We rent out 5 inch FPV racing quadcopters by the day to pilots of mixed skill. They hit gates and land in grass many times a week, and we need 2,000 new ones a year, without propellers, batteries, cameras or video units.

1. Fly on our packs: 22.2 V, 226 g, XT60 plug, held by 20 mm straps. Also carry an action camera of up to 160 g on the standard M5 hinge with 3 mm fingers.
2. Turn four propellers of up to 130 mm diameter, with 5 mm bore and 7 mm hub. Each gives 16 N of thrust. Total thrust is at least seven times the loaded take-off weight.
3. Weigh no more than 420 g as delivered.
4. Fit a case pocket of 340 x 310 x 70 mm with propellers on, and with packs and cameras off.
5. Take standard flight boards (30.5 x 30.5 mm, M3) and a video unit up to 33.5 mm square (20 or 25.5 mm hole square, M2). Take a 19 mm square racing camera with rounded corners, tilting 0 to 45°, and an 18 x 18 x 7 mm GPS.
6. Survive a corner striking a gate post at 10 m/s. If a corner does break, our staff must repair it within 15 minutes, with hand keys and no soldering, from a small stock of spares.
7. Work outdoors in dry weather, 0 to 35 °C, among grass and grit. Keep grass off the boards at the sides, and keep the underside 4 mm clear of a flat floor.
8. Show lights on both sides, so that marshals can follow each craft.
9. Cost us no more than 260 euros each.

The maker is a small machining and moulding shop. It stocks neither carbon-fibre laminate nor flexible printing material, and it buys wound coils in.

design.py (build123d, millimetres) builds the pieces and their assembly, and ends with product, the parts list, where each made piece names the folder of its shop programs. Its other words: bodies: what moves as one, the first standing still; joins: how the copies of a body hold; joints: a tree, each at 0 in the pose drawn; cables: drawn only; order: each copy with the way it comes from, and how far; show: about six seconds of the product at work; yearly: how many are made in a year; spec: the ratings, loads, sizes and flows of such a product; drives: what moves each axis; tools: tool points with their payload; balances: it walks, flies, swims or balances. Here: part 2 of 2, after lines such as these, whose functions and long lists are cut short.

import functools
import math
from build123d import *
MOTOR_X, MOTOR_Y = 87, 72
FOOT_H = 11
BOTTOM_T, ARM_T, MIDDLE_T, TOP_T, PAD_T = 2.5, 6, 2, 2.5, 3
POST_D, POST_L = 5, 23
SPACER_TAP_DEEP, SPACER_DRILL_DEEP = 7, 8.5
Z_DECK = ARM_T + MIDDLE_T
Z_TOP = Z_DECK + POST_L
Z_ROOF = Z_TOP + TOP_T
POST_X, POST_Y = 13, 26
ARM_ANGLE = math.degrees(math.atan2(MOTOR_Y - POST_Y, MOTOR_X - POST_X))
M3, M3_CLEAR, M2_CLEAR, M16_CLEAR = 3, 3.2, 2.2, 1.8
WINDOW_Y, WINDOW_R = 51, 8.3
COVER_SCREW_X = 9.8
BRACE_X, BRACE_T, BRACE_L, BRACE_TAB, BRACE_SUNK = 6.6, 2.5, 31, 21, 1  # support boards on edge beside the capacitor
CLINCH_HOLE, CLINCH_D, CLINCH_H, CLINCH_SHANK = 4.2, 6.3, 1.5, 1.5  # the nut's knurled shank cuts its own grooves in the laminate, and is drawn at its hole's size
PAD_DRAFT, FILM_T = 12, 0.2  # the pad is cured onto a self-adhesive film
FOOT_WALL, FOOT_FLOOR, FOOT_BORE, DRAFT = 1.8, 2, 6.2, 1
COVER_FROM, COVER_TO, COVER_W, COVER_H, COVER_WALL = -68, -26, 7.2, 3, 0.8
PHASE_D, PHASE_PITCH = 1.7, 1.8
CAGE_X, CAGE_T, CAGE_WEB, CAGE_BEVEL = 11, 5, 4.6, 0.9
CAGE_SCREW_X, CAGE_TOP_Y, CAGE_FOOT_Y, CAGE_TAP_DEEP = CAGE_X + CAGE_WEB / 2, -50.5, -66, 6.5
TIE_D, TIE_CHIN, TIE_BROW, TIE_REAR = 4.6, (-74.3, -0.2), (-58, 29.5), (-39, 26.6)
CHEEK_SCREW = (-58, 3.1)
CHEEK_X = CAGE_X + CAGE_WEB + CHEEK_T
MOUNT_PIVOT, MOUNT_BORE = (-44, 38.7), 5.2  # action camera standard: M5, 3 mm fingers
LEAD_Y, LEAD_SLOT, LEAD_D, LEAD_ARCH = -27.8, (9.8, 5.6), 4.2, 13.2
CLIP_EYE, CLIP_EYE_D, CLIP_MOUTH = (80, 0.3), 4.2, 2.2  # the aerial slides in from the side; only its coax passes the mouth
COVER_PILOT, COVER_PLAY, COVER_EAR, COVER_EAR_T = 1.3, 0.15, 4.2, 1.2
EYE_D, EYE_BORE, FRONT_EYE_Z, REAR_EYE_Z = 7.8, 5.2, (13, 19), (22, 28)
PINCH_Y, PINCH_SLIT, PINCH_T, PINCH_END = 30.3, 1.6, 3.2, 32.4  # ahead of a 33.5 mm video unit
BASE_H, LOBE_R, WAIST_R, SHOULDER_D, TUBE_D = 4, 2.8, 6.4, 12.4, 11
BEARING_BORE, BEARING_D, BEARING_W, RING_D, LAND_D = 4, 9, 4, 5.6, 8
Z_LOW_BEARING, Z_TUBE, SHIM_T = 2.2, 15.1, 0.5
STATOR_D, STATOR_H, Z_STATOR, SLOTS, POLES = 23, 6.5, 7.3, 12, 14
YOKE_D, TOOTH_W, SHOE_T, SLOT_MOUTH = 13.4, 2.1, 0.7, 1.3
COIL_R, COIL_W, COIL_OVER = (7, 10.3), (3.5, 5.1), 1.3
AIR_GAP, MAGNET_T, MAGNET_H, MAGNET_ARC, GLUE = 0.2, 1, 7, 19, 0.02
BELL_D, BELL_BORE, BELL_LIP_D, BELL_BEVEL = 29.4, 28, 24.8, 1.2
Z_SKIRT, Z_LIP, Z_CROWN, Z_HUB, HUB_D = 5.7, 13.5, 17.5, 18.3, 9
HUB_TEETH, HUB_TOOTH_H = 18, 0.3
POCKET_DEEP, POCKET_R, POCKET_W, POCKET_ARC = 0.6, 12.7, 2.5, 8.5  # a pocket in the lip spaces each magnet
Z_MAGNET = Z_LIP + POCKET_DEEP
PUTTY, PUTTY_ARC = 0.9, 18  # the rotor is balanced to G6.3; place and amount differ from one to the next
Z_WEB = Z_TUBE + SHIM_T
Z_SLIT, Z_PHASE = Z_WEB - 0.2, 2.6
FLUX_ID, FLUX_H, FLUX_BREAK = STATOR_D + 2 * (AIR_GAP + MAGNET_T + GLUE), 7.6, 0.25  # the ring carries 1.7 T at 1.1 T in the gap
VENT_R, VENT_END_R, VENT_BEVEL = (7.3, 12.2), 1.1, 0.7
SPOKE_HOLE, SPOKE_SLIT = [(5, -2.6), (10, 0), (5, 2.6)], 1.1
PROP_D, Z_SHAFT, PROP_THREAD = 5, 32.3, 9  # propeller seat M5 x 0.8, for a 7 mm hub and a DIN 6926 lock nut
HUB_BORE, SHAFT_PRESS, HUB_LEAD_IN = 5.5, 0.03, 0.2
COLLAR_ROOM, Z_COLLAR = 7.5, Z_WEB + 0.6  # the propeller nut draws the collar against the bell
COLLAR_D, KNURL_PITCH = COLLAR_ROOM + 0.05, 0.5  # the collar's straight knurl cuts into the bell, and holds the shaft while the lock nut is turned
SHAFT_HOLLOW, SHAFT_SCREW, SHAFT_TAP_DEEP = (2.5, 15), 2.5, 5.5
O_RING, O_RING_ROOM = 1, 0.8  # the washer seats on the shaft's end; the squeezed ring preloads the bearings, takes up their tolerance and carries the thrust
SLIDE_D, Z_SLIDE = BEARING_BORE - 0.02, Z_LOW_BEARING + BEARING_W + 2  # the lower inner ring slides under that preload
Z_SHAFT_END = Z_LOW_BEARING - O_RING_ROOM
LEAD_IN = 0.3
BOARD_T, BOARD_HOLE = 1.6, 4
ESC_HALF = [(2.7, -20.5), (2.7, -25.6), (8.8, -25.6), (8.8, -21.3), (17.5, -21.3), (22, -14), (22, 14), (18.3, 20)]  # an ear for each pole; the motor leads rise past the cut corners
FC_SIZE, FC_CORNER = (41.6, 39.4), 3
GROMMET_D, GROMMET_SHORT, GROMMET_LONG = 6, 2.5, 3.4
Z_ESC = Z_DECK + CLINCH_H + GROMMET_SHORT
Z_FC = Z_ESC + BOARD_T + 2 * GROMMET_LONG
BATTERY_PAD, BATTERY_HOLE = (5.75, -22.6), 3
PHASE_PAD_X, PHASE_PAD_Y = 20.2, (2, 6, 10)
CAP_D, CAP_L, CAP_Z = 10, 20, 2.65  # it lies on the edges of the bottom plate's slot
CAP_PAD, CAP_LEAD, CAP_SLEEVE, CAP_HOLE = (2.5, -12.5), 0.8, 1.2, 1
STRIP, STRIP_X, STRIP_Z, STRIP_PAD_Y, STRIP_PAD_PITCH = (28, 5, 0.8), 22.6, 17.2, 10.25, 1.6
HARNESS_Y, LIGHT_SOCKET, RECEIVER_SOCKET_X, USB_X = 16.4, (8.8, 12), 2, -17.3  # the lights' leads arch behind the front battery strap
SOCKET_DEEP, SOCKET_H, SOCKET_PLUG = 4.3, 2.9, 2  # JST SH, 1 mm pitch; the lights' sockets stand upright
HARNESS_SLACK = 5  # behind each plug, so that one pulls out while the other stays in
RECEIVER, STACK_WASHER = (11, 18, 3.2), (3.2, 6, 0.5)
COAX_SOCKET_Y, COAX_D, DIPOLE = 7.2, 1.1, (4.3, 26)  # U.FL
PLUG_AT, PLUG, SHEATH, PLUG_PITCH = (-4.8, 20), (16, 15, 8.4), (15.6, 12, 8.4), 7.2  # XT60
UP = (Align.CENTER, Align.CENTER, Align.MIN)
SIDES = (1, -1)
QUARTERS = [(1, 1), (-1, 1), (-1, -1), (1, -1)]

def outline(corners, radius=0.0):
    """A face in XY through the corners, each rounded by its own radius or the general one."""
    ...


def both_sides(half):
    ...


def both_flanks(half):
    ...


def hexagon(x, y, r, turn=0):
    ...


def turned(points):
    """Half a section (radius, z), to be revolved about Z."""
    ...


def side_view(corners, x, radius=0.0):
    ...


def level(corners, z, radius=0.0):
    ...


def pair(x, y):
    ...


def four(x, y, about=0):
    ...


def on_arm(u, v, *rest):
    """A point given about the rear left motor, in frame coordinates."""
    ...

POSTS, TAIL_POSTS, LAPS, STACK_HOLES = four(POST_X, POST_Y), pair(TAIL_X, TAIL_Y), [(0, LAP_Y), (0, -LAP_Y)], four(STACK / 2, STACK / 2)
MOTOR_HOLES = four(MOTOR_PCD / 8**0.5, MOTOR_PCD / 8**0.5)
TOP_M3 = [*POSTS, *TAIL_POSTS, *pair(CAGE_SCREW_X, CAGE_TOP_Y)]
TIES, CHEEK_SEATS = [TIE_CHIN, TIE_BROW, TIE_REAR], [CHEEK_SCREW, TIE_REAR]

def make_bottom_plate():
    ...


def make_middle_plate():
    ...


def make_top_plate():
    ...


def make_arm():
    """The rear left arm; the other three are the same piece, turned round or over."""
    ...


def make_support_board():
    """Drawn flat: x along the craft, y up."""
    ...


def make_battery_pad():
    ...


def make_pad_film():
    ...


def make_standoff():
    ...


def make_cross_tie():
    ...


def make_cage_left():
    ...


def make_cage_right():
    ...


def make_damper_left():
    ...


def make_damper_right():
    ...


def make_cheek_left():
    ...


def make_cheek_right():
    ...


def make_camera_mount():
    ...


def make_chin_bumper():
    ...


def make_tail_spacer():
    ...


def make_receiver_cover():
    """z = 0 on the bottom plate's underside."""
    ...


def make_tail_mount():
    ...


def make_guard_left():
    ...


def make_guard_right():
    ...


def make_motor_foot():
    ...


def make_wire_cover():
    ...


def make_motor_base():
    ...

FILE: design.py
def bell_section():
    r, bore, c = BELL_D / 2, HUB_BORE / 2, HUB_LEAD_IN
    return [(bore, Z_COLLAR + c), (bore + c, Z_COLLAR), (COLLAR_ROOM / 2, Z_COLLAR), (COLLAR_ROOM / 2, Z_WEB), (BELL_LIP_D / 2, Z_WEB), (BELL_LIP_D / 2, Z_LIP), (BELL_BORE / 2, Z_LIP), (BELL_BORE / 2, Z_SKIRT + 0.2), (BELL_BORE / 2 + 0.2, Z_SKIRT), (r - 0.2, Z_SKIRT), (r, Z_SKIRT + 0.2), (r, Z_CROWN - BELL_BEVEL), (r - BELL_BEVEL, Z_CROWN), (HUB_D / 2, Z_CROWN), (HUB_D / 2, Z_HUB - 0.5), (HUB_D / 2 - 0.5, Z_HUB), (bore, Z_HUB)]


def vent():
    """One of the bell's three long windows, on +x."""
    with BuildSketch() as window:
        Circle(VENT_R[1])
        with Locations((VENT_R[0], 0)):
            Rectangle(BELL_D, BELL_D, align=(Align.MIN, Align.CENTER), mode=Mode.INTERSECT)
        fillet([v for v in window.vertices() if abs(v.Y) > 1], VENT_END_R)
    return window.face()


def magnet_pocket():
    """The first magnet's; its round ends guide the magnet's outer corners, with play for its width."""
    with BuildSketch() as pocket:
        with BuildLine(mode=Mode.PRIVATE) as middle:
            CenterArc((0, 0), POCKET_R, (MAGNET_ARC - POCKET_ARC) / 2, POCKET_ARC)
        SlotArc(middle.wire(), POCKET_W)
    return pocket.face()


def make_bell():
    with BuildPart() as bell:
        revolve(turned(bell_section()), Axis.Z)
        with BuildSketch(Plane.XY.offset(Z_LIP)):
            with PolarLocations(0, POLES):
                add(magnet_pocket())
        extrude(amount=POCKET_DEEP, mode=Mode.SUBTRACT)
        with BuildPart(mode=Mode.PRIVATE) as groove:  # the teeth between the grooves bite into the propeller's hub
            extrude(side_view(both_sides([(0, Z_HUB - HUB_TOOTH_H), (2 * HUB_TOOTH_H, Z_HUB + HUB_TOOTH_H)]), HUB_BORE / 2 - 0.5), (HUB_D - HUB_BORE) / 2 + 0.5)
        with PolarLocations(0, HUB_TEETH):
            add(groove.part, mode=Mode.SUBTRACT)
        for turn in (0, 120, 240):
            extrude(Pos(0, 0, Z_MAGNET + 0.5) * Rot(0, 0, turn) * vent(), Z_HUB, mode=Mode.SUBTRACT)
            extrude(Pos(0, 0, Z_CROWN - VENT_BEVEL) * Rot(0, 0, turn) * vent(), VENT_BEVEL, taper=-45, mode=Mode.SUBTRACT)
            extrude(Rot(0, 0, turn + 60) * level(SPOKE_HOLE, Z_SLIT, 0.6), Z_HUB, mode=Mode.SUBTRACT)
            extrude(Rot(0, 0, turn + 60) * level(both_flanks([(SPOKE_HOLE[0][0] + 2, SPOKE_SLIT / 2), (BELL_D, SPOKE_SLIT / 2)]), Z_SLIT), Z_HUB, mode=Mode.SUBTRACT)
    return bell.part


def make_flux_ring():
    with BuildPart() as ring:
        with Locations((0, 0, Z_LIP - FLUX_H)):
            Cylinder(BELL_BORE / 2 - GLUE, FLUX_H, align=UP)
            Cylinder(FLUX_ID / 2, FLUX_H, align=UP, mode=Mode.SUBTRACT)
        chamfer(ring.faces().sort_by(Axis.Z)[-1].outer_wire().edges(), FLUX_BREAK)
    return ring.part


def shaft_section():
    r, slide, seat, prop, c = BEARING_BORE / 2, SLIDE_D / 2, (HUB_BORE + SHAFT_PRESS) / 2, PROP_D / 2, LEAD_IN
    hollow, deep, tap, core, z0 = SHAFT_HOLLOW[0] / 2, SHAFT_HOLLOW[1], SHAFT_SCREW / 2, (SHAFT_SCREW - 0.45) / 2, Z_SHAFT_END
    outside = [(slide - c, z0), (slide, z0 + c), (slide, Z_SLIDE), (r, Z_SLIDE), (r, Z_WEB), (COLLAR_D / 2, Z_WEB), (COLLAR_D / 2, Z_COLLAR), (seat, Z_COLLAR), (seat, Z_HUB - HUB_TOOTH_H - HUB_LEAD_IN), (prop, Z_HUB - HUB_TOOTH_H + 0.1), (prop, Z_SHAFT - 0.5), (prop - 0.5, Z_SHAFT)]
    inside = [(hollow, Z_SHAFT), (hollow, Z_SHAFT - deep), (0, Z_SHAFT - deep - 0.6 * hollow), (0, z0 + SHAFT_TAP_DEEP + 1.5 + 0.6 * core), (core, z0 + SHAFT_TAP_DEEP + 1.5), (core, z0 + SHAFT_TAP_DEEP), (tap, z0 + SHAFT_TAP_DEEP), (tap, z0)]
    return outside, inside


def make_motor_shaft():
    outside, inside = shaft_section()
    with BuildPart() as shaft:
        revolve(turned(outside + inside), Axis.Z)
    return shaft.part


def make_magnet():
    r = STATOR_D / 2 + AIR_GAP
    with BuildPart() as magnet:
        revolve(turned([(r, Z_MAGNET - MAGNET_H), (r + MAGNET_T, Z_MAGNET - MAGNET_H), (r + MAGNET_T, Z_MAGNET), (r, Z_MAGNET)]), Axis.Z, MAGNET_ARC)
    return magnet.part


def make_putty():
    """In the corner between the flux ring and a magnet's lower end."""
    r, z = FLUX_ID / 2, Z_MAGNET - MAGNET_H
    with BuildPart() as putty:
        revolve(turned([(r, z), (r - PUTTY, z), (r - PUTTY, z - PUTTY, PUTTY / 2), (r, z - PUTTY)]), Axis.Z, PUTTY_ARC)
    return putty.part


def make_o_ring():
    with BuildPart() as ring:
        Torus((BEARING_BORE + O_RING) / 2, O_RING / 2)
    return ring.part


def make_stator_core():
    with BuildPart() as core:
        with BuildSketch(Plane.XY.offset(Z_STATOR)):
            Circle(STATOR_D / 2)
            Circle(STATOR_D / 2 - SHOE_T, mode=Mode.SUBTRACT)
            with PolarLocations(STATOR_D / 2, SLOTS, 180 / SLOTS):
                Rectangle(3, SLOT_MOUTH, mode=Mode.SUBTRACT)
            with PolarLocations(STATOR_D / 4, SLOTS):
                Rectangle(STATOR_D / 2 - SHOE_T, TOOTH_W)
            Circle(YOKE_D / 2)
            Circle(TUBE_D / 2, mode=Mode.SUBTRACT)
        extrude(amount=STATOR_H)
    return core.part


def make_stator_winding():
    """Twelve coils, the ring of links under them, and the splice from which the three leads leave."""
    mid, under = Z_STATOR + STATOR_H / 2, Z_STATOR - COIL_OVER
    with BuildPart() as coil:
        for r, w in zip(COIL_R, COIL_W):
            with BuildSketch(Plane((r, 0, mid), x_dir=(0, 1, 0), z_dir=(1, 0, 0))):
                RectangleRounded(w, STATOR_H + 2 * COIL_OVER, COIL_OVER)
        loft(ruled=True)
        with Locations((0, 0, mid)):
            Box(STATOR_D, TOOTH_W, STATOR_H, mode=Mode.SUBTRACT)
    with BuildPart() as winding:
        with PolarLocations(0, SLOTS):
            add(coil.part)
        revolve(turned([(7.4, under - 0.4), (8.4, under - 0.4), (8.4, under + 0.4), (7.4, under + 0.4)]), Axis.Z)
        with Locations((-8.6, 0, Z_PHASE - 1)):
            Box(2, 3 * PHASE_PITCH, under - Z_PHASE + 1.3, align=UP)
    return winding.part


def make_bearing_outer():
    r, race, shield = BEARING_D / 2, 3.7, RING_D / 2 + 0.05
    with BuildPart() as ring:
        revolve(turned([(race, 0), (r, 0), (r, BEARING_W), (race, BEARING_W), (race, BEARING_W - 0.3), (shield, BEARING_W - 0.3), (shield, 0.3), (race, 0.3)]), Axis.Z)
    return ring.part


def washer(bore, d, t):
    with BuildPart() as ring:
        Cylinder(d / 2, t, align=UP)
        Cylinder(bore / 2, t, align=UP, mode=Mode.SUBTRACT)
    return ring.part


# ---------------------------------------------------------------- electrics


def make_esc():
    with BuildPart() as board:
        extrude(outline(both_sides(ESC_HALF), 1), BOARD_T)
        for places, d in ((STACK_HOLES, BOARD_HOLE), (pair(*BATTERY_PAD), BATTERY_HOLE), (pair(*CAP_PAD), CAP_HOLE)):
            with Locations([(x, y, BOARD_T) for x, y in places]):
                Hole(d / 2)
    return board.part


def make_flight_controller():
    with BuildPart() as board:
        with BuildSketch():
            RectangleRounded(*FC_SIZE, FC_CORNER)
            with Locations(STACK_HOLES):
                Circle(BOARD_HOLE / 2, mode=Mode.SUBTRACT)
        extrude(amount=BOARD_T)
    return board.part


def make_light_strip():
    with BuildPart() as board:
        Box(*STRIP, align=UP)
    return board.part


def make_grommet():
    r, waist, bore, top = GROMMET_D / 2, BOARD_HOLE / 2, M3 / 2, GROMMET_SHORT + BOARD_T + GROMMET_LONG
    with BuildPart() as grommet:
        revolve(turned([(bore, 0), (r, 0, 0.5), (r, GROMMET_SHORT), (waist, GROMMET_SHORT), (waist, GROMMET_SHORT + BOARD_T), (r, GROMMET_SHORT + BOARD_T), (r, top, 0.5), (bore, top)]), Axis.Z)
    return grommet.part


def make_socket(ways):
    """The leads leave toward +y."""
    with BuildPart() as socket:
        Box(ways + 2, SOCKET_DEEP, SOCKET_H, align=UP)
        with Locations((0, (SOCKET_DEEP + SOCKET_PLUG) / 2, 0.3)):
            Box(ways + 1, SOCKET_PLUG, SOCKET_H - 0.6, align=UP)
    return socket.part


def make_usb_socket():
    """USB-C receptacle, mouth toward -x."""
    with BuildPart() as socket:
        with BuildSketch(Plane.YZ):
            with Locations((0, 1.6)):
                RectangleRounded(8.9, 3.2, 1.2)
        extrude(amount=3.7, both=True)
        with BuildSketch(Plane.YZ.offset(-3.7)):
            with Locations((0, 1.6)):
                RectangleRounded(8.3, 2.6, 1)
                Rectangle(6.7, 0.7, mode=Mode.SUBTRACT)
        extrude(amount=6.2, mode=Mode.SUBTRACT)
    return socket.part


def make_capacitor():
    rise = Z_ESC - CAP_Z
    with BuildPart() as can:
        Cylinder(CAP_D / 2, CAP_L, rotation=(90, 0, 0))
        fillet(can.edges().filter_by(GeomType.CIRCLE), 0.6)
        for x, y in pair(*CAP_PAD):
            with BuildLine():
                FilletPolyline((x, -CAP_L / 2, 0), (x, y, 0), (x, y, rise), radius=CAP_SLEEVE)
            with BuildSketch(Plane((x, y, rise))):
                Circle(CAP_SLEEVE / 2)
            sweep()
            with Locations((x, y, rise)):
                Cylinder(CAP_LEAD / 2, BOARD_T + 1, align=UP)
    return can.part


def make_receiver():
    w, length, h = RECEIVER
    with BuildPart() as unit:
        Box(w, length, 1, align=UP)
        with Locations((0, 0, 1)):
            Box(w - 2, length - 7, h - 1, align=UP)
        with Locations((0, COAX_SOCKET_Y, 1)):  # the aerial's socket and plug
            Cylinder(1.3, h - 1, align=UP)
        Box(3, 2, 1.6)  # bind button, behind the cover
    return unit.part


def make_dipole():
    with BuildPart() as aerial:
        Cylinder(DIPOLE[0] / 2, DIPOLE[1], rotation=(0, 90, 0))
        fillet(aerial.edges().filter_by(GeomType.CIRCLE), 1)
    return aerial.part


def make_battery_plug():
    """XT60 with its sheath; the leads enter at y = 0, and the pins face +y."""
    w, length, h = PLUG
    keyed = both_flanks([(w / 2, h / 2), (-w / 2 + 1.5, h / 2), (-w / 2, h / 2 - 1.5)])
    axis = Plane((0, 0, SHEATH[2] / 2), x_dir=(1, 0, 0), z_dir=(0, 1, 0))
    inside = lambda wall: [(x - math.copysign(wall, x), z - math.copysign(wall, z)) for x, z in keyed]
    with BuildPart() as plug:
        extrude(axis * outline(four(SHEATH[0] / 2, SHEATH[2] / 2), 3.4), SHEATH[1])
        extrude(axis.offset(SHEATH[1]) * outline(keyed, 0.4), length)
        with Locations([(0, SHEATH[1] + 1.5, z) for z in (0, h)]):  # finger grips
            Box(w - 5, 3, 1.2, mode=Mode.SUBTRACT)
        extrude(axis.offset(SHEATH[1] + 6) * outline(inside(0.8), 0.3), length, mode=Mode.SUBTRACT)
        with BuildSketch(axis.offset(SHEATH[1] + 6)):
            with Locations(pair(PLUG_PITCH / 2, 0)):
                Circle(1.75)
        extrude(amount=7)
    return plug.part


# ---------------------------------------------------------------- fasteners


@functools.cache
def button_screw(d, length):
    """ISO 7380."""
    head, high, key = {3: (5.7, 1.65, 2), 2.5: (4.7, 1.4, 1.5), 2: (3.5, 1.1, 1.3)}[d]
    with BuildPart() as screw:
        with BuildSketch(Plane.XZ):
            with BuildLine():
                Polyline((0.2 * head, high), (0, high), (0, -length), (0.38 * d, -length), (d / 2, 0.12 * d - length), (d / 2, 0), (head / 2, 0), (head / 2, 0.15 * high))
                RadiusArc((head / 2, 0.15 * high), (0.2 * head, high), -0.55 * head)
            make_face()
        revolve(axis=Axis.Z)
        extrude(level(hexagon(0, 0, key / 3**0.5), high), -0.65 * high, mode=Mode.SUBTRACT)
    return screw.part


def cap_screw(d, length):
    """ISO 4762."""
    head, key = {1.6: (3, 1.5)}[d]
    with BuildPart() as screw:
        revolve(turned([(0, -length), (0.38 * d, -length), (d / 2, 0.12 * d - length), (d / 2, 0), (head / 2, 0), (head / 2, 0.9 * d), (head / 2 - 0.1 * d, d), (0, d)]), Axis.Z)
        extrude(level(hexagon(0, 0, key / 3**0.5), d), -0.55 * d, mode=Mode.SUBTRACT)
    return screw.part


def make_press_nut():
    with BuildPart() as nut:
        revolve(turned([(M3 / 2, -CLINCH_SHANK), (CLINCH_HOLE / 2, -CLINCH_SHANK), (CLINCH_HOLE / 2, 0), (CLINCH_D / 2, 0), (CLINCH_D / 2, CLINCH_H), (M3 / 2, CLINCH_H)]), Axis.Z)
    return nut.part


def make_stack_nut():
    """ISO 10511 M3."""
    with BuildPart() as nut:
        extrude(outline(hexagon(0, 0, 5.5 / 3**0.5)), 2.4)
        revolve(turned([(0, 2.4), (2.6, 2.4), (2.6, 3.6), (2.2, 4), (0, 4)]), Axis.Z)
        Cylinder(M3 / 2, 4, align=UP, mode=Mode.SUBTRACT)
    return nut.part


# ---------------------------------------------------------------- places

FRAME = Pos(0, 0, FOOT_H)
DOWN = Rot(180, 0, 0)
ARM_PLACES = [FRAME, FRAME * Pos(0, 0, ARM_T) * Rot(0, 180, 0), FRAME * Rot(0, 0, 180), FRAME * Pos(0, 0, ARM_T) * DOWN]
TIPS = [FRAME * Pos(i * MOTOR_X, j * MOTOR_Y) * Rot(0, 0, math.degrees(math.atan2(j * (MOTOR_Y - POST_Y), i * (MOTOR_X - POST_X)))) for i, j in QUARTERS]
MOTORS = [tip * Pos(0, 0, ARM_T) for tip in TIPS]
BELL_TURNS = (78, 102, 10, 45)
ROTORS = [FRAME * Pos(i * MOTOR_X, j * MOTOR_Y, ARM_T) * Rot(0, 0, turn) for (i, j), turn in zip(QUARTERS, BELL_TURNS)]
ROTOR_NAMES = ["rear left", "rear right", "front right", "front left"]
BEARING_LEVELS = (Z_LOW_BEARING, Z_TUBE - BEARING_W)
Z_SHAFT_SCREW = Z_SHAFT_END - SHIM_T
UPRIGHT = Pos(0, 0, SOCKET_DEEP / 2) * Rot(0, 0, 90) * Rot(90, 0, 0) * Pos(0, 0, -SOCKET_H / 2)
Z_NUT = Z_FC + BOARD_T + GROMMET_SHORT


def at(points, z):
    return [FRAME * Pos(x, y, z) for x, y in points]


def across(i, x, y, z):
    """A place on the left (i = 1) or right side whose z points outward."""
    return FRAME * Pos(i * x, y, z) * Rot(0, 90 * i, 0)


if __name__ == "__main__":
    arm, foot, wire_cover, support, standoff, tie = make_arm(), make_motor_foot(), make_wire_cover(), make_support_board(), make_standoff(), make_cross_tie()
    base, core, winding, bell, flux_ring, shaft, magnet = make_motor_base(), make_stator_core(), make_stator_winding(), make_bell(), make_flux_ring(), make_motor_shaft(), make_magnet()
    outer_ring, inner_ring, shim, shaft_washer = make_bearing_outer(), washer(BEARING_BORE, RING_D, BEARING_W), washer(BEARING_BORE + 0.1, RING_D, SHIM_T), washer(SHAFT_SCREW + 0.2, RING_D, SHIM_T)
    press_nut, stack_nut, stack_washer, grommet, strip = make_press_nut(), make_stack_nut(), washer(*STACK_WASHER), make_grommet(), make_light_strip()
    harness_socket, light_socket, cover_screw, pinch_screw = make_socket(8), make_socket(3), cap_screw(1.6, 8), button_screw(2, 8)
    o_ring, putty = make_o_ring(), make_putty()
    assembly = Compound(children=[
        FRAME * make_bottom_plate(),  # Bottom plate-1
        FRAME * Pos(0, 0, ARM_T) * make_middle_plate(),  # Middle plate-1
        FRAME * Pos(0, 0, Z_TOP) * make_top_plate(),  # Top plate-1
        FRAME * Pos(0, 0, Z_ROOF) * make_pad_film(),  # Pad film-1
        FRAME * Pos(0, 0, Z_ROOF + FILM_T) * make_battery_pad(),  # Battery pad-1
        *[place * arm for place in ARM_PLACES],  # Arm
        *[FRAME * Plane.YZ.offset(i * BRACE_X).location * support for i in SIDES],  # Support board
        *[place * standoff for place in at(POSTS + TAIL_POSTS, Z_DECK)],  # Standoff
        *[place * press_nut for place in at(STACK_HOLES + LAPS, Z_DECK)],  # Press nut
        *[place * DOWN * button_screw(3, 16) for place in at(POSTS, -BOTTOM_T)],  # Arm screw
        *[place * DOWN * button_screw(3, 12) for place in at(LAPS, -BOTTOM_T)],  # Lap screw
        *[place * DOWN * stack_washer for place in at(STACK_HOLES, ARM_T)],  # Stack washer
        *[place * DOWN * button_screw(3, 25) for place in at(STACK_HOLES, ARM_T - STACK_WASHER[2])],  # Stack screw
        *[place * button_screw(3, 8) for place in at(TOP_M3, Z_ROOF)],  # Top screw
        *[place * DOWN * button_screw(3, 8) for place in at(TAIL_POSTS, ARM_T) + at(pair(CAGE_SCREW_X, CAGE_FOOT_Y), -BOTTOM_T)],  # Bottom screw
        FRAME * make_cage_left(),  # Cage left-1
        FRAME * make_cage_right(),  # Cage right-1
        FRAME * make_damper_left(),  # Damper left-1
        FRAME * make_damper_right(),  # Damper right-1
        FRAME * make_cheek_left(),  # Cheek left-1
        FRAME * make_cheek_right(),  # Cheek right-1
        FRAME * make_camera_mount(),  # Camera mount-1
        FRAME * make_chin_bumper(),  # Chin bumper-1
        *[across(1, -CAGE_X, y, z) * tie for y, z in TIES],  # Cross tie
        *[across(i, CHEEK_X if (y, z) == TIE_REAR else CAGE_X + CAGE_T, y, z) * button_screw(3, 10) for i in SIDES for y, z in TIES],  # Tie screw
        *[across(i, CHEEK_X, *CHEEK_SCREW) * button_screw(3, 5) for i in SIDES],  # Cheek screw
        FRAME * make_tail_spacer(),  # Tail spacer-1
        FRAME * make_tail_mount(),  # Tail mount-1
        FRAME * Pos(0, WINDOW_Y, -BOTTOM_T) * make_receiver_cover(),  # Receiver cover-1
        *[place * DOWN * cover_screw for place in at(pair(COVER_SCREW_X, WINDOW_Y), -BOTTOM_T - COVER_EAR_T)],  # Cover screw
        FRAME * make_guard_left(),  # Guard left-1
        FRAME * make_guard_right(),  # Guard right-1
        *[across(i, POST_X + PINCH_T, PINCH_Y, sum(REAR_EYE_Z) / 2) * pinch_screw for i in SIDES],  # Guard screw
        *[place * foot for place in TIPS],  # Motor foot
        *[place * wire_cover for place in MOTORS],  # Wire cover
        *[tip * Pos(u, v, -FOOT_FLOOR) * DOWN * button_screw(3, 12) for tip in TIPS for u, v in MOTOR_HOLES if u > 0],  # Foot screw
        *[tip * Pos(u, v) * DOWN * button_screw(3, 10) for tip in TIPS for u, v in MOTOR_HOLES if u < 0],  # Motor screw
        *[place * base for place in MOTORS],  # Motor base
        *[place * core for place in MOTORS],  # Stator core
        *[place * winding for place in MOTORS],  # Stator winding
        *[place * Pos(0, 0, z) * outer_ring for place in MOTORS for z in BEARING_LEVELS],  # Bearing outer ring
        *[place * Pos(0, 0, z) * inner_ring for place in ROTORS for z in BEARING_LEVELS],  # Bearing inner ring
        *[place * bell for place in ROTORS],  # Bell
        *[place * flux_ring for place in ROTORS],  # Flux ring
        *[place * Rot(0, 0, k * 360 / POLES) * magnet for place in ROTORS for k in range(POLES)],  # Magnet
        *[place * putty for place in ROTORS],  # Balancing putty
        *[place * shaft for place in ROTORS],  # Motor shaft
        *[place * Pos(0, 0, Z_TUBE) * shim for place in ROTORS],  # Thrust washer
        *[place * Pos(0, 0, Z_SHAFT_END + O_RING_ROOM / 2) * o_ring for place in ROTORS],  # Preload O-ring
        *[place * Pos(0, 0, Z_SHAFT_SCREW) * shaft_washer for place in ROTORS],  # Shaft washer
        *[place * Pos(0, 0, Z_SHAFT_SCREW) * DOWN * button_screw(2.5, 5) for place in ROTORS],  # Shaft screw
        FRAME * Pos(0, 0, Z_ESC) * make_esc(),  # Speed controller-1
        FRAME * Pos(0, 0, Z_FC) * make_flight_controller(),  # Flight controller-1
        *[place * grommet for place in at(STACK_HOLES, Z_DECK + CLINCH_H) + [p * DOWN for p in at(STACK_HOLES, Z_NUT)]],  # Grommet
        *[place * stack_nut for place in at(STACK_HOLES, Z_NUT)],  # Stack nut
        *[place * harness_socket for place in (FRAME * Pos(0, HARNESS_Y, Z_ESC + BOARD_T), FRAME * Pos(0, HARNESS_Y, Z_FC) * Rot(0, 180, 0))],  # Harness plug
        *[place * UPRIGHT * light_socket for place in at(pair(*LIGHT_SOCKET), Z_FC + BOARD_T)],  # Light plug
        FRAME * Pos(RECEIVER_SOCKET_X, HARNESS_Y, Z_FC + BOARD_T) * make_socket(4),  # Receiver plug-1
        FRAME * Pos(USB_X, 0, Z_FC + BOARD_T) * make_usb_socket(),  # USB socket-1
        *[across(i, STRIP_X, 0, STRIP_Z) * Rot(0, 0, 90) * strip for i in SIDES],  # Light strip
        FRAME * Pos(0, 0, CAP_Z) * make_capacitor(),  # Capacitor-1
        FRAME * Pos(0, WINDOW_Y, 0) * make_receiver(),  # Receiver-1
        FRAME * Pos(0, *CLIP_EYE) * make_dipole(),  # Receiver aerial-1
        FRAME * Pos(*PLUG_AT, Z_ROOF + PAD_T) * make_battery_plug(),  # Battery plug-1
    ])


# ---------------------------------------------------------------- product


def copies(name, first, last=None):
    return [f"{name}-{k}" for k in range(first, (last or first) + 1)]


def put(names, way, travel=40):
    return {"put": [names] if isinstance(names, str) else names, "from": way, "travel": travel}


def point(x, y, z, way):
    return ["frame", [x, y, z + FOOT_H], list(way)]


def cable(d, finish, points):
    return {"d": d, "finish": finish, "through": points}


BOW = [(math.sin(k * math.pi / 4), math.cos(k * math.pi / 4)) for k in range(5)]


def phase_lead(i, j, k):
    """From the winding along the arm, under the guard and up past the speed controller's corner to a pad on its top; k = 0 is the lead nearest the craft's waist."""
    v, lying, pad = (k - 1) * PHASE_PITCH, ARM_T + PHASE_D / 2 + 0.05, Z_ESC + BOARD_T + PHASE_D / 2
    inward = (-math.cos(math.radians(ARM_ANGLE)), -math.sin(math.radians(ARM_ANGLE)), 0)
    way = [(*on_arm(-9.6, v, ARM_T + Z_PHASE), inward), (*on_arm(-19, v, lying), inward), (*on_arm(COVER_TO, v, lying), inward), (*on_arm(COVER_FROM, v, lying), inward)]
    way += [  # the first is soldered first; the other two arch over its joint
        [(21.6, 21.6, 8.9, (-0.1, -1, 0.5)), (21.6, 16.6, 13.8, (0, -1, 0.7))],
        [(20.4, 21.8, 10.5, (0.2, -1, 0.8)), (21.1, 13.4, 17.7, (0, -1, 0.1))],
        [(19, 22.3, 11.4, (0.3, -1, 0.9)), (18.9, 10.5, 19.3, (0, -1, -0.2))],
    ][k]
    way.append((PHASE_PAD_X + (0.2, 0.4, 0)[k], PHASE_PAD_Y[-1 - k] - 0.4, pad, (0, -1, -0.3)))
    return cable(PHASE_D, "black rubber", [point(i * x, j * y, z, (i * a, j * b, c)) for x, y, z, (a, b, c) in way])


def battery_lead(i):
    plug_x, plug_z = PLUG_AT[0] + i * PLUG_PITCH / 2, Z_ROOF + PAD_T + SHEATH[2] / 2
    x = i * LEAD_D / 2
    rise = [point(i * BATTERY_PAD[0], BATTERY_PAD[1], Z_ESC + BOARD_T, (-0.25 * i, -0.35, 1)), point(x, LEAD_Y, Z_TOP - 3, (0, 0, 1))]
    arch = [point(x - 0.9 * s * s, LEAD_Y + LEAD_ARCH * (1 - c), Z_ROOF + LEAD_ARCH * s, (-0.08 * s, s, c)) for s, c in BOW[:3]]
    return cable(LEAD_D, "black rubber", [*rise, *arch, point(plug_x, PLUG_AT[1], plug_z, (0, 1, -0.15))])

def signal_leads():
    plug_end, thin = HARNESS_Y + SOCKET_DEEP / 2 + SOCKET_PLUG, 0.6
    low, high, top = Z_ESC + BOARD_T + SOCKET_H / 2, Z_FC - SOCKET_H / 2, Z_FC + BOARD_T + SOCKET_H / 2
    r = (high - low) / 2
    loop = [(plug_end, low, (0, 1, 0)), *((plug_end + HARNESS_SLACK + r * s, low + r - r * c, (0, c, s)) for s, c in BOW), (plug_end, high, (0, -1, 0))]
    leads = [cable(thin, finish, [point(k - 3.5, *place) for place in loop]) for k, finish in enumerate(["black rubber", "red rubber"] + ["white rubber"] * 6)]
    for k, finish in enumerate(("black rubber", "red rubber", "white rubber", "yellow rubber")):
        x = k - 1.5
        leads.append(cable(thin, finish, [point(RECEIVER_SOCKET_X + x, plug_end, top, (0, 1, 0)), point(x + 1, 29.5, 17, (0, 0.3, -1)), point(x, 32, 6.5, (0, 0.5, -1)), point(x, WINDOW_Y - RECEIVER[1] / 2 + 1, 1.3, (0, 1, -0.1))]))
    (light_x, light_y), light_top, bend = LIGHT_SOCKET, Z_FC + BOARD_T + SOCKET_DEEP + SOCKET_PLUG, 3 * thin
    for i in SIDES:
        for k, finish in enumerate(("white rubber", "black rubber", "red rubber")):
            y, back = light_y + k - 1, STRIP_X - thin / 2
            # they close up to pass between the strap and the stack's nut
            rise = [point(i * back, STRIP_PAD_Y + (k - 1) * STRIP_PAD_PITCH, STRIP_Z, (0, 0, 1)), point(i * (back - 0.5), light_y - 0.8 + 0.7 * (k - 1), Z_FC + 3, (-0.3 * i, 0, 1))]
            leads.append(cable(thin, finish, [*rise, point(i * (light_x + bend), y, light_top + bend, (-i, 0, 0)), point(i * light_x, y, light_top, (0, 0, -1))]))
    coax = [point(0, WINDOW_Y + COAX_SOCKET_Y + 1.3, 2.4, (0, 1, 0)), point(0, CLIP_EYE[0] - DIPOLE[0] / 2, CLIP_EYE[1], (0, 1, 0))]
    return [*leads, cable(COAX_D, "black rubber", coax)]


X, Y, Z = ([1, 0, 0], [0, 1, 0], [0, 0, 1])
NX, NZ = ([-1, 0, 0], [0, 0, -1])


def magnets(n):
    return copies("Magnet", POLES * (n - 1) + 1, POLES * n)


def motor_steps(n):
    """The shaft enters the upper bearing while an anvil reaches its inner ring through the empty lower seat; the lower bearing follows, pressed on both rings."""
    low, high = ([f"Bearing outer ring-{k}", f"Bearing inner ring-{k}"] for k in (2 * n - 1, 2 * n))
    rotor = [{"put": [f"Bell-{n}"]}, put(f"Flux ring-{n}", NZ, 15), put(magnets(n), NZ, 15), put(f"Motor shaft-{n}", NZ, 30), put(f"Balancing putty-{n}", NZ, 10)]
    stator = [{"put": [f"Motor base-{n}"]}, put(high, Z, 12), put([f"Stator core-{n}", f"Stator winding-{n}"], Z, 20), put(f"Thrust washer-{n}", Z, 10)]
    return [{"group": f"motor {n}", "steps": [*stator, {"group": f"rotor {n}", "steps": rotor}, put(f"@rotor {n}", Z, 25), put(low, NZ, 12), put(f"Preload O-ring-{n}", NZ, 10), put(f"Shaft washer-{n}", NZ, 10), put(f"Shaft screw-{n}", NZ, 12)]}, put(f"@motor {n}", Z, 20)]


def motor_joins(n):
    joins = [[f"Stator core-{n}", f"Motor base-{n}", "glue"], [f"Flux ring-{n}", f"Bell-{n}", "glue"], [f"Motor shaft-{n}", f"Bell-{n}", "press"], [f"Wire cover-{n}", f"Arm-{n}", "glue"]]
    # The outer rings are pressed in with retaining compound. The upper inner ring is a light press and locates the rotor; the lower one slides
    joins += [[f"Bearing outer ring-{k}", f"Motor base-{n}", "press"] for k in (2 * n - 1, 2 * n)] + [[f"Bearing inner ring-{2 * n}", f"Motor shaft-{n}", "press"]]
    return joins + [[name, f"Flux ring-{n}", "glue"] for name in [*magnets(n), f"Balancing putty-{n}"]]


def made(folder, material, finish, **more):
    return {"folder": folder, "material": material, "finish": finish, **more}


def m3(start, end):
    return {"male": False, "d": 3, "pitch": 0.5, "from": start, "to": end}


def spacer_threads(length):
    return [m3([0, 0, 0], [0, 0, SPACER_TAP_DEEP]), m3([0, 0, length], [0, 0, length - SPACER_TAP_DEEP])]


LAMINATE = "phenolic laminate"
PRINTED = "PA12"
ALLOY = "aluminium 7075-T6"
# "paint" on aluminium is dyed anodising, and on the stator its epoxy coat; the guards' purple is translucent
CARBON, YELLOW, BLACK, GOLD, PURPLE = "#444446 plastic", "#ffd61e plastic", "#1d1d20 paint", "#e6c9a0 paint", "#7d3fb4 paint"
STATOR, RPM = "wound stator 2306.5, 12 slots, 0.2 mm laminations, 9 turns in delta, 1880 rpm/V, 25 V 40 A", 32000
EACH = (1, 2, 3, 4)

product = {
    "name": "5 inch FPV racing quadcopter",
    "yearly": 2000,
    "pieces": {
        "Bottom plate": made("bottom_plate", LAMINATE, CARBON),
        "Middle plate": made("middle_plate", LAMINATE, CARBON),
        "Top plate": made("top_plate", LAMINATE, "#6a6a6c plastic"),
        "Arm": made("arm", LAMINATE, CARBON),
        "Support board": made("support_board", LAMINATE, CARBON),
        "Battery pad": made("battery_pad", "silicone", "#404040 plastic"),
        "Pad film": made("pad_film", "PET", "#404040 plastic"),
        "Standoff": made("standoff", ALLOY, BLACK, threads=spacer_threads(POST_L)),
        "Cross tie": made("cross_tie", ALLOY, BLACK, threads=spacer_threads(2 * CAGE_X)),
        "Cage left": made("cage_left", ALLOY, BLACK),
        "Cage right": made("cage_right", ALLOY, BLACK),
        "Damper left": made("damper_left", "silicone", YELLOW),
        "Damper right": made("damper_right", "silicone", YELLOW),
        "Cheek left": made("cheek_left", "aluminium 5052-H32", GOLD),
        "Cheek right": made("cheek_right", "aluminium 5052-H32", GOLD),
        "Camera mount": made("camera_mount", PRINTED, YELLOW),
        "Chin bumper": made("chin_bumper", PRINTED, YELLOW),
        "Tail spacer": made("tail_spacer", PRINTED, YELLOW),
        "Tail mount": made("tail_mount", PRINTED, YELLOW),
        "Receiver cover": made("receiver_cover", "PC", "clear"),
        "Guard left": made("guard_left", "PC", "#9a4fd0 plastic"),
        "Guard right": made("guard_right", "PC", "#9a4fd0 plastic"),
        "Motor foot": made("motor_foot", "PA6", "#343434 plastic"),
        "Wire cover": made("wire_cover", "PVC", "#5a5a58 plastic"),
        "Motor base": made("motor_base", ALLOY, PURPLE),
        "Bell": made("bell", ALLOY, "aluminium", inside="#9a62d0 paint"),
        "Flux ring": made("flux_ring", "mild steel S235", "zinc steel"),
        "Motor shaft": made("motor_shaft", "stainless steel 420", "stainless steel"),
        "Speed controller": made("speed_controller", "FR4", "black plastic"),
        "Flight controller": made("flight_controller", "FR4", "black plastic"),
        "Light strip": made("light_strip", "FR4", "white plastic"),
        "Stator core": {"bought": STATOR, "material": "electrical steel M270-35A", "finish": "dark grey paint", "grams": 9.1},
        "Stator winding": {"bought": STATOR, "material": "copper", "finish": "copper", "grams": 5.5},
        "Magnet": {"bought": "arc magnet N52SH 7 x 4 x 1", "material": "steel", "finish": "nickel", "grams": 0.21},
        "Balancing putty": {"bought": "two-part epoxy balancing putty", "material": "resin", "finish": "blue plastic", "grams": 0.01},
        "Preload O-ring": {"bought": "silicone O-ring 4 x 1, 80 Shore A", "material": "silicone", "finish": "red rubber", "grams": 0.02},
        "Bearing outer ring": {"bought": "BEARING 684"},
        "Bearing inner ring": {"bought": "BEARING 684"},
        "Thrust washer": {"bought": "brass shim washer 4.1 x 5.6 x 0.5", "material": "brass", "finish": "brass", "grams": 0.05},
        "Shaft washer": {"bought": "brass shim washer 2.7 x 5.6 x 0.5", "material": "brass", "finish": "brass", "grams": 0.08},
        "Shaft screw": {"bought": "ISO7380 M2.5x5"},
        "Arm screw": {"bought": "ISO7380 M3x16"},
        "Lap screw": {"bought": "ISO7380 M3x12"},
        "Stack screw": {"bought": "ISO7380 M3x25"},
        "Stack washer": {"bought": "small washer ISO 7092, 3.2 x 6 x 0.5", "material": "steel", "finish": "zinc steel", "grams": 0.08},
        "Top screw": {"bought": "ISO7380 M3x8"},
        "Bottom screw": {"bought": "ISO7380 M3x8"},
        "Tie screw": {"bought": "ISO7380 M3x10"},
        "Cheek screw": {"bought": "ISO7380 M3x5"},
        "Foot screw": {"bought": "ISO7380 M3x12"},
        "Motor screw": {"bought": "ISO7380 M3x10"},
        "Cover screw": {"bought": "thread-forming socket screw 1.6 x 8", "material": "steel", "finish": "blackened steel", "grams": 0.2, "threads": [{"male": True, "d": 1.6, "pitch": -0.64, "from": [0, 0, 0], "to": [0, 0, -8]}]},
        "Guard screw": {"bought": "thread-forming button screw 2 x 8", "material": "steel", "finish": "blackened steel", "grams": 0.3, "threads": [{"male": True, "d": 2, "pitch": -0.8, "from": [0, 0, 0], "to": [0, 0, -8]}]},
        "Press nut": {"bought": "broaching press nut M3 for laminates, knurled shank 4.6 x 1.5 for a 4.2 hole", "material": "steel", "finish": "zinc steel", "grams": 0.36, "threads": [m3([0, 0, CLINCH_H], [0, 0, -CLINCH_SHANK])]},
        "Stack nut": {"bought": "ISO10511 M3"},
        "Grommet": {"bought": "silicone stack grommet M3 for a 4 mm hole", "material": "silicone", "finish": "yellow rubber", "grams": 0.15},
        "Harness plug": {"bought": "JST SH 8-way socket with plug, 1 A", "material": "PA6", "finish": "white plastic", "grams": 0.3},
        "Light plug": {"bought": "JST SH 3-way top-entry socket with plug, 1 A", "material": "PA6", "finish": "white plastic", "grams": 0.15},
        "Receiver plug": {"bought": "JST SH 4-way socket with plug, 1 A", "material": "PA6", "finish": "white plastic", "grams": 0.2},
        "USB socket": {"bought": "USB-C receptacle 16-pin", "material": "stainless steel", "finish": "stainless steel", "grams": 0.8},
        "Capacitor": {"bought": "low-ESR electrolytic capacitor 1000 uF 35 V, 10 x 20", "material": "aluminium", "finish": "black plastic", "grams": 2.8},
        "Receiver": {"bought": "2.4 GHz radio receiver with U.FL socket, 5 V 0.5 W", "material": "FR4", "finish": "dark green plastic", "grams": 0.8},
        "Receiver aerial": {"bought": "2.4 GHz short T dipole 4.3 x 26, with coax and U.FL plug", "material": "PVC", "finish": "black plastic", "grams": 0.8},
        "Battery plug": {"bought": "XT60 battery plug with sheath, 60 A", "material": "PA6", "finish": "#6e6e6e plastic", "grams": 4.5},
    },
    "bodies": {"frame": ["Bottom plate-1"], **{f"{name} rotor": [f"{piece}-{n}" for piece in ("Bell", "Flux ring", "Motor shaft", "Balancing putty", "Thrust washer", "Preload O-ring", "Shaft washer", "Shaft screw")] + copies("Bearing inner ring", 2 * n - 1, 2 * n) + magnets(n) for n, name in zip(EACH, ROTOR_NAMES)}},
    # Every screw that runs in metal, but for those in the stack's lock nuts, goes in with medium threadlocker, which is not listed as a join
    "joins": [
        *[join for n in EACH for join in motor_joins(n)],
        *[[name, "Middle plate-1", "press"] for name in copies("Press nut", 1, 6)],
        *[[f"Damper {side}-1", f"Cage {side}-1", "press"] for side in ("left", "right")],
        *[["Camera mount-1", name, "press"] for name in copies("Cross tie", 2, 3)], ["Receiver aerial-1", "Tail spacer-1", "press"],
        ["Guard left-1", "Standoff-1", "clamp"], ["Guard right-1", "Standoff-2", "clamp"],
        ["Light strip-1", "Guard left-1", "glue"], ["Light strip-2", "Guard right-1", "glue"],
        ["Battery pad-1", "Pad film-1", "overmould"], ["Pad film-1", "Top plate-1", "glue"],
        ["Capacitor-1", "Speed controller-1", "solder"], ["Capacitor-1", "Bottom plate-1", "glue"],  # a silicone bead, laid and cut from below through the slot
        ["Receiver-1", "Bottom plate-1", "glue"],  # on insulating double-sided tape, as are the wire covers
        ["Harness plug-1", "Speed controller-1", "solder"],
        *[[name, "Flight controller-1", "solder"] for name in ("Harness plug-2", "Light plug-1", "Light plug-2", "Receiver plug-1", "USB socket-1")],
        ["Battery plug-1", "Battery pad-1", "rests"],
    ],
    "joints": [{"name": name, "type": "hinge", "on": "frame", "moves": f"{name} rotor", "at": [i * MOTOR_X, j * MOTOR_Y, FOOT_H + ARM_T + Z_STATOR], "axis": Z} for name, (i, j) in zip(ROTOR_NAMES, QUARTERS)],
    # 5.1 mN m/A: 16 A steady, 40 A peak
    "drives": [{"joint": name, "by": [f"Stator core-{n}", f"Flux ring-{n}"], "rated": 0.08, "peak": 0.2, "speed": RPM * 6, "brake": False} for n, name in zip(EACH, ROTOR_NAMES)],
    # The 6S pack, which straps hold on the pad, and an action camera
    "tools": [{"on": "Battery pad-1", "at": [0, 20, FOOT_H + Z_ROOF + PAD_T], "payload_kg": 0.226}, {"on": "Camera mount-1", "at": [0, MOUNT_PIVOT[0], FOOT_H + MOUNT_PIVOT[1]], "payload_kg": 0.16}],
    "balances": True,
    # Rails:   VBAT 22.2 V (25.2 full), 60 A steady in all by the flight controller's cap, 4 x 40 A for seconds: 6S pack, XT60, two 12 AWG leads, speed controller with its capacitor
    #          10 V and 3.3 V, 0.1 A: the speed controller's own converter and regulator; gate drivers and their processors
    #          VBAT 0.85 A: speed controller, eight-way harness, flight controller
    #          5 V 1.5 A: the flight controller's step-down converter; two light strips (three-way leads, 0.85 A), camera pad (0.2 A) and the 4.5 V rail
    #          4.5 V 0.45 A: from 5 V or from USB, each through its diode; receiver (four-way lead), GPS pad and the 3.3 V regulator
    #          9 V 1 A: its second converter, on pads for the video unit.  3.3 V 0.3 A: processor and sensors
    # Motors:  each has one three-phase bridge (1.4 milliohm a switch) of the speed controller and three 20 AWG leads; back-EMF gives its position, and the bridge brakes it
    # Sensors: gyro and barometer on the flight controller; the shunts on the speed controller report through the harness
    # Radio:   a coax runs from the receiver to its aerial in the tail clips, outside the plates
    # Stop:    the radio's arming switch, or loss of signal, ends the four motor signals; the XT60 isolates; the battery lead's fuse is still to be sized
    "cables": [*[battery_lead(i) for i in SIDES], *[phase_lead(i, j, k) for i, j in QUARTERS for k in range(3)], *signal_leads()],
    # The capacitor and the battery leads are soldered on the bench, the motor leads from above once the speed controller is in. The lights are plugged in from above after their guards
    # The battery leads are threaded through the camera mount before their plug is soldered on
    "order": [
        {"put": ["Bottom plate-1"]},
        put(copies("Support board", 1, 2), Z, 10), put(["Arm-1", "Arm-3"], Z, 10), put(["Arm-2", "Arm-4"], Z, 10),
        put("Tail spacer-1", Z, 15), put("Receiver cover-1", NZ, 10), put(copies("Cover screw", 1, 2), NZ, 12), put("Receiver-1", Z, 12), put("Receiver aerial-1", X, 30),
        {"group": "deck", "steps": [{"put": ["Middle plate-1"]}, put(copies("Press nut", 1, 6), Z, 8), put(copies("Stack washer", 1, 4), NZ, 8), put(copies("Stack screw", 1, 4), NZ, 30), put(copies("Standoff", 5, 6), Z, 10), put(copies("Bottom screw", 1, 2), NZ, 12)]},
        put("@deck", Z, 15), put(copies("Lap screw", 1, 2), NZ, 16), put(copies("Standoff", 1, 4), Z, 30), put(copies("Arm screw", 1, 4), NZ, 20),
        *[step for n in EACH for step in motor_steps(n)],
        put(copies("Motor screw", 1, 8), NZ, 14), put(copies("Motor foot", 1, 4), NZ, 15), put(copies("Foot screw", 1, 8), NZ, 25), put(copies("Wire cover", 1, 4), Z, 10),
        {"group": "speed controller", "steps": [{"put": ["Speed controller-1"]}, put("Harness plug-1", Z, 8), put("Capacitor-1", NZ, 8), put(copies("Grommet", 1, 4), Z, 10)]},
        put("@speed controller", Z),
        {"group": "flight controller", "steps": [{"put": ["Flight controller-1"]}, put("Harness plug-2", NZ, 8), put(["Light plug-1", "Light plug-2", "Receiver plug-1", "USB socket-1"], Z, 8), put(copies("Grommet", 5, 8), NZ, 10)]},
        put("@flight controller", Z), put(copies("Stack nut", 1, 4), Z, 15),
        {"group": "left guard", "steps": [{"put": ["Guard left-1"]}, put("Light strip-1", NX, 20)]}, put("@left guard", Z), put("Guard screw-1", X, 20),
        {"group": "right guard", "steps": [{"put": ["Guard right-1"]}, put("Light strip-2", X, 20)]}, put("@right guard", Z), put("Guard screw-2", NX, 20),
        {"group": "cage", "steps": [
            {"put": ["Cage right-1"]}, put("Damper right-1", X, 10), put("Cheek right-1", NX, 10), put("Cheek screw-2", NX, 12),
            put(copies("Cross tie", 1, 3), X, 10), put(copies("Tie screw", 4, 6), NX, 15), put(["Camera mount-1", "Chin bumper-1"], X, 40),
            {"group": "left side", "steps": [{"put": ["Cage left-1"]}, put("Damper left-1", NX, 10), put("Cheek left-1", X, 10), put("Cheek screw-1", X, 12)]},
            put("@left side", X, 15), put(copies("Tie screw", 1, 3), X, 15)]},
        put("@cage", Z, 45), put(copies("Bottom screw", 3, 4), NZ, 12),
        put("Tail mount-1", Z, 30), put("Top plate-1", Z, 20), put(copies("Top screw", 1, 8), Z, 20),
        {"group": "pad", "steps": [{"put": ["Pad film-1"]}, put("Battery pad-1", Z, 10)]}, put("@pad", Z, 10), put("Battery plug-1", Z, 10),
    ],
    "show": [{"light": True, "seconds": 0.5}] + [
        {"move": dict(zip(ROTOR_NAMES, (360 * turns for turns in step))), "seconds": 1.1, "steady": True}
        for step in ((1, -1, 1, -1), (4, -4, 4, -4), (8, -6, 6, -8), (12, -10, 8, -10), (17, -12, 13, -12))
    ],
    "spec": {
        "grams": 370,
        "volts": 22.2,
        "mates": [["Motor shaft-1", "M5"], ["Middle plate-1", "holes 30.5"], ["Middle plate-1", "holes 25.5"], ["Middle plate-1", "holes 20"]],
        "loads": [{"on": f"Motor shaft-{n}", "newtons": 16, "way": Z} for n in EACH],
    },
}
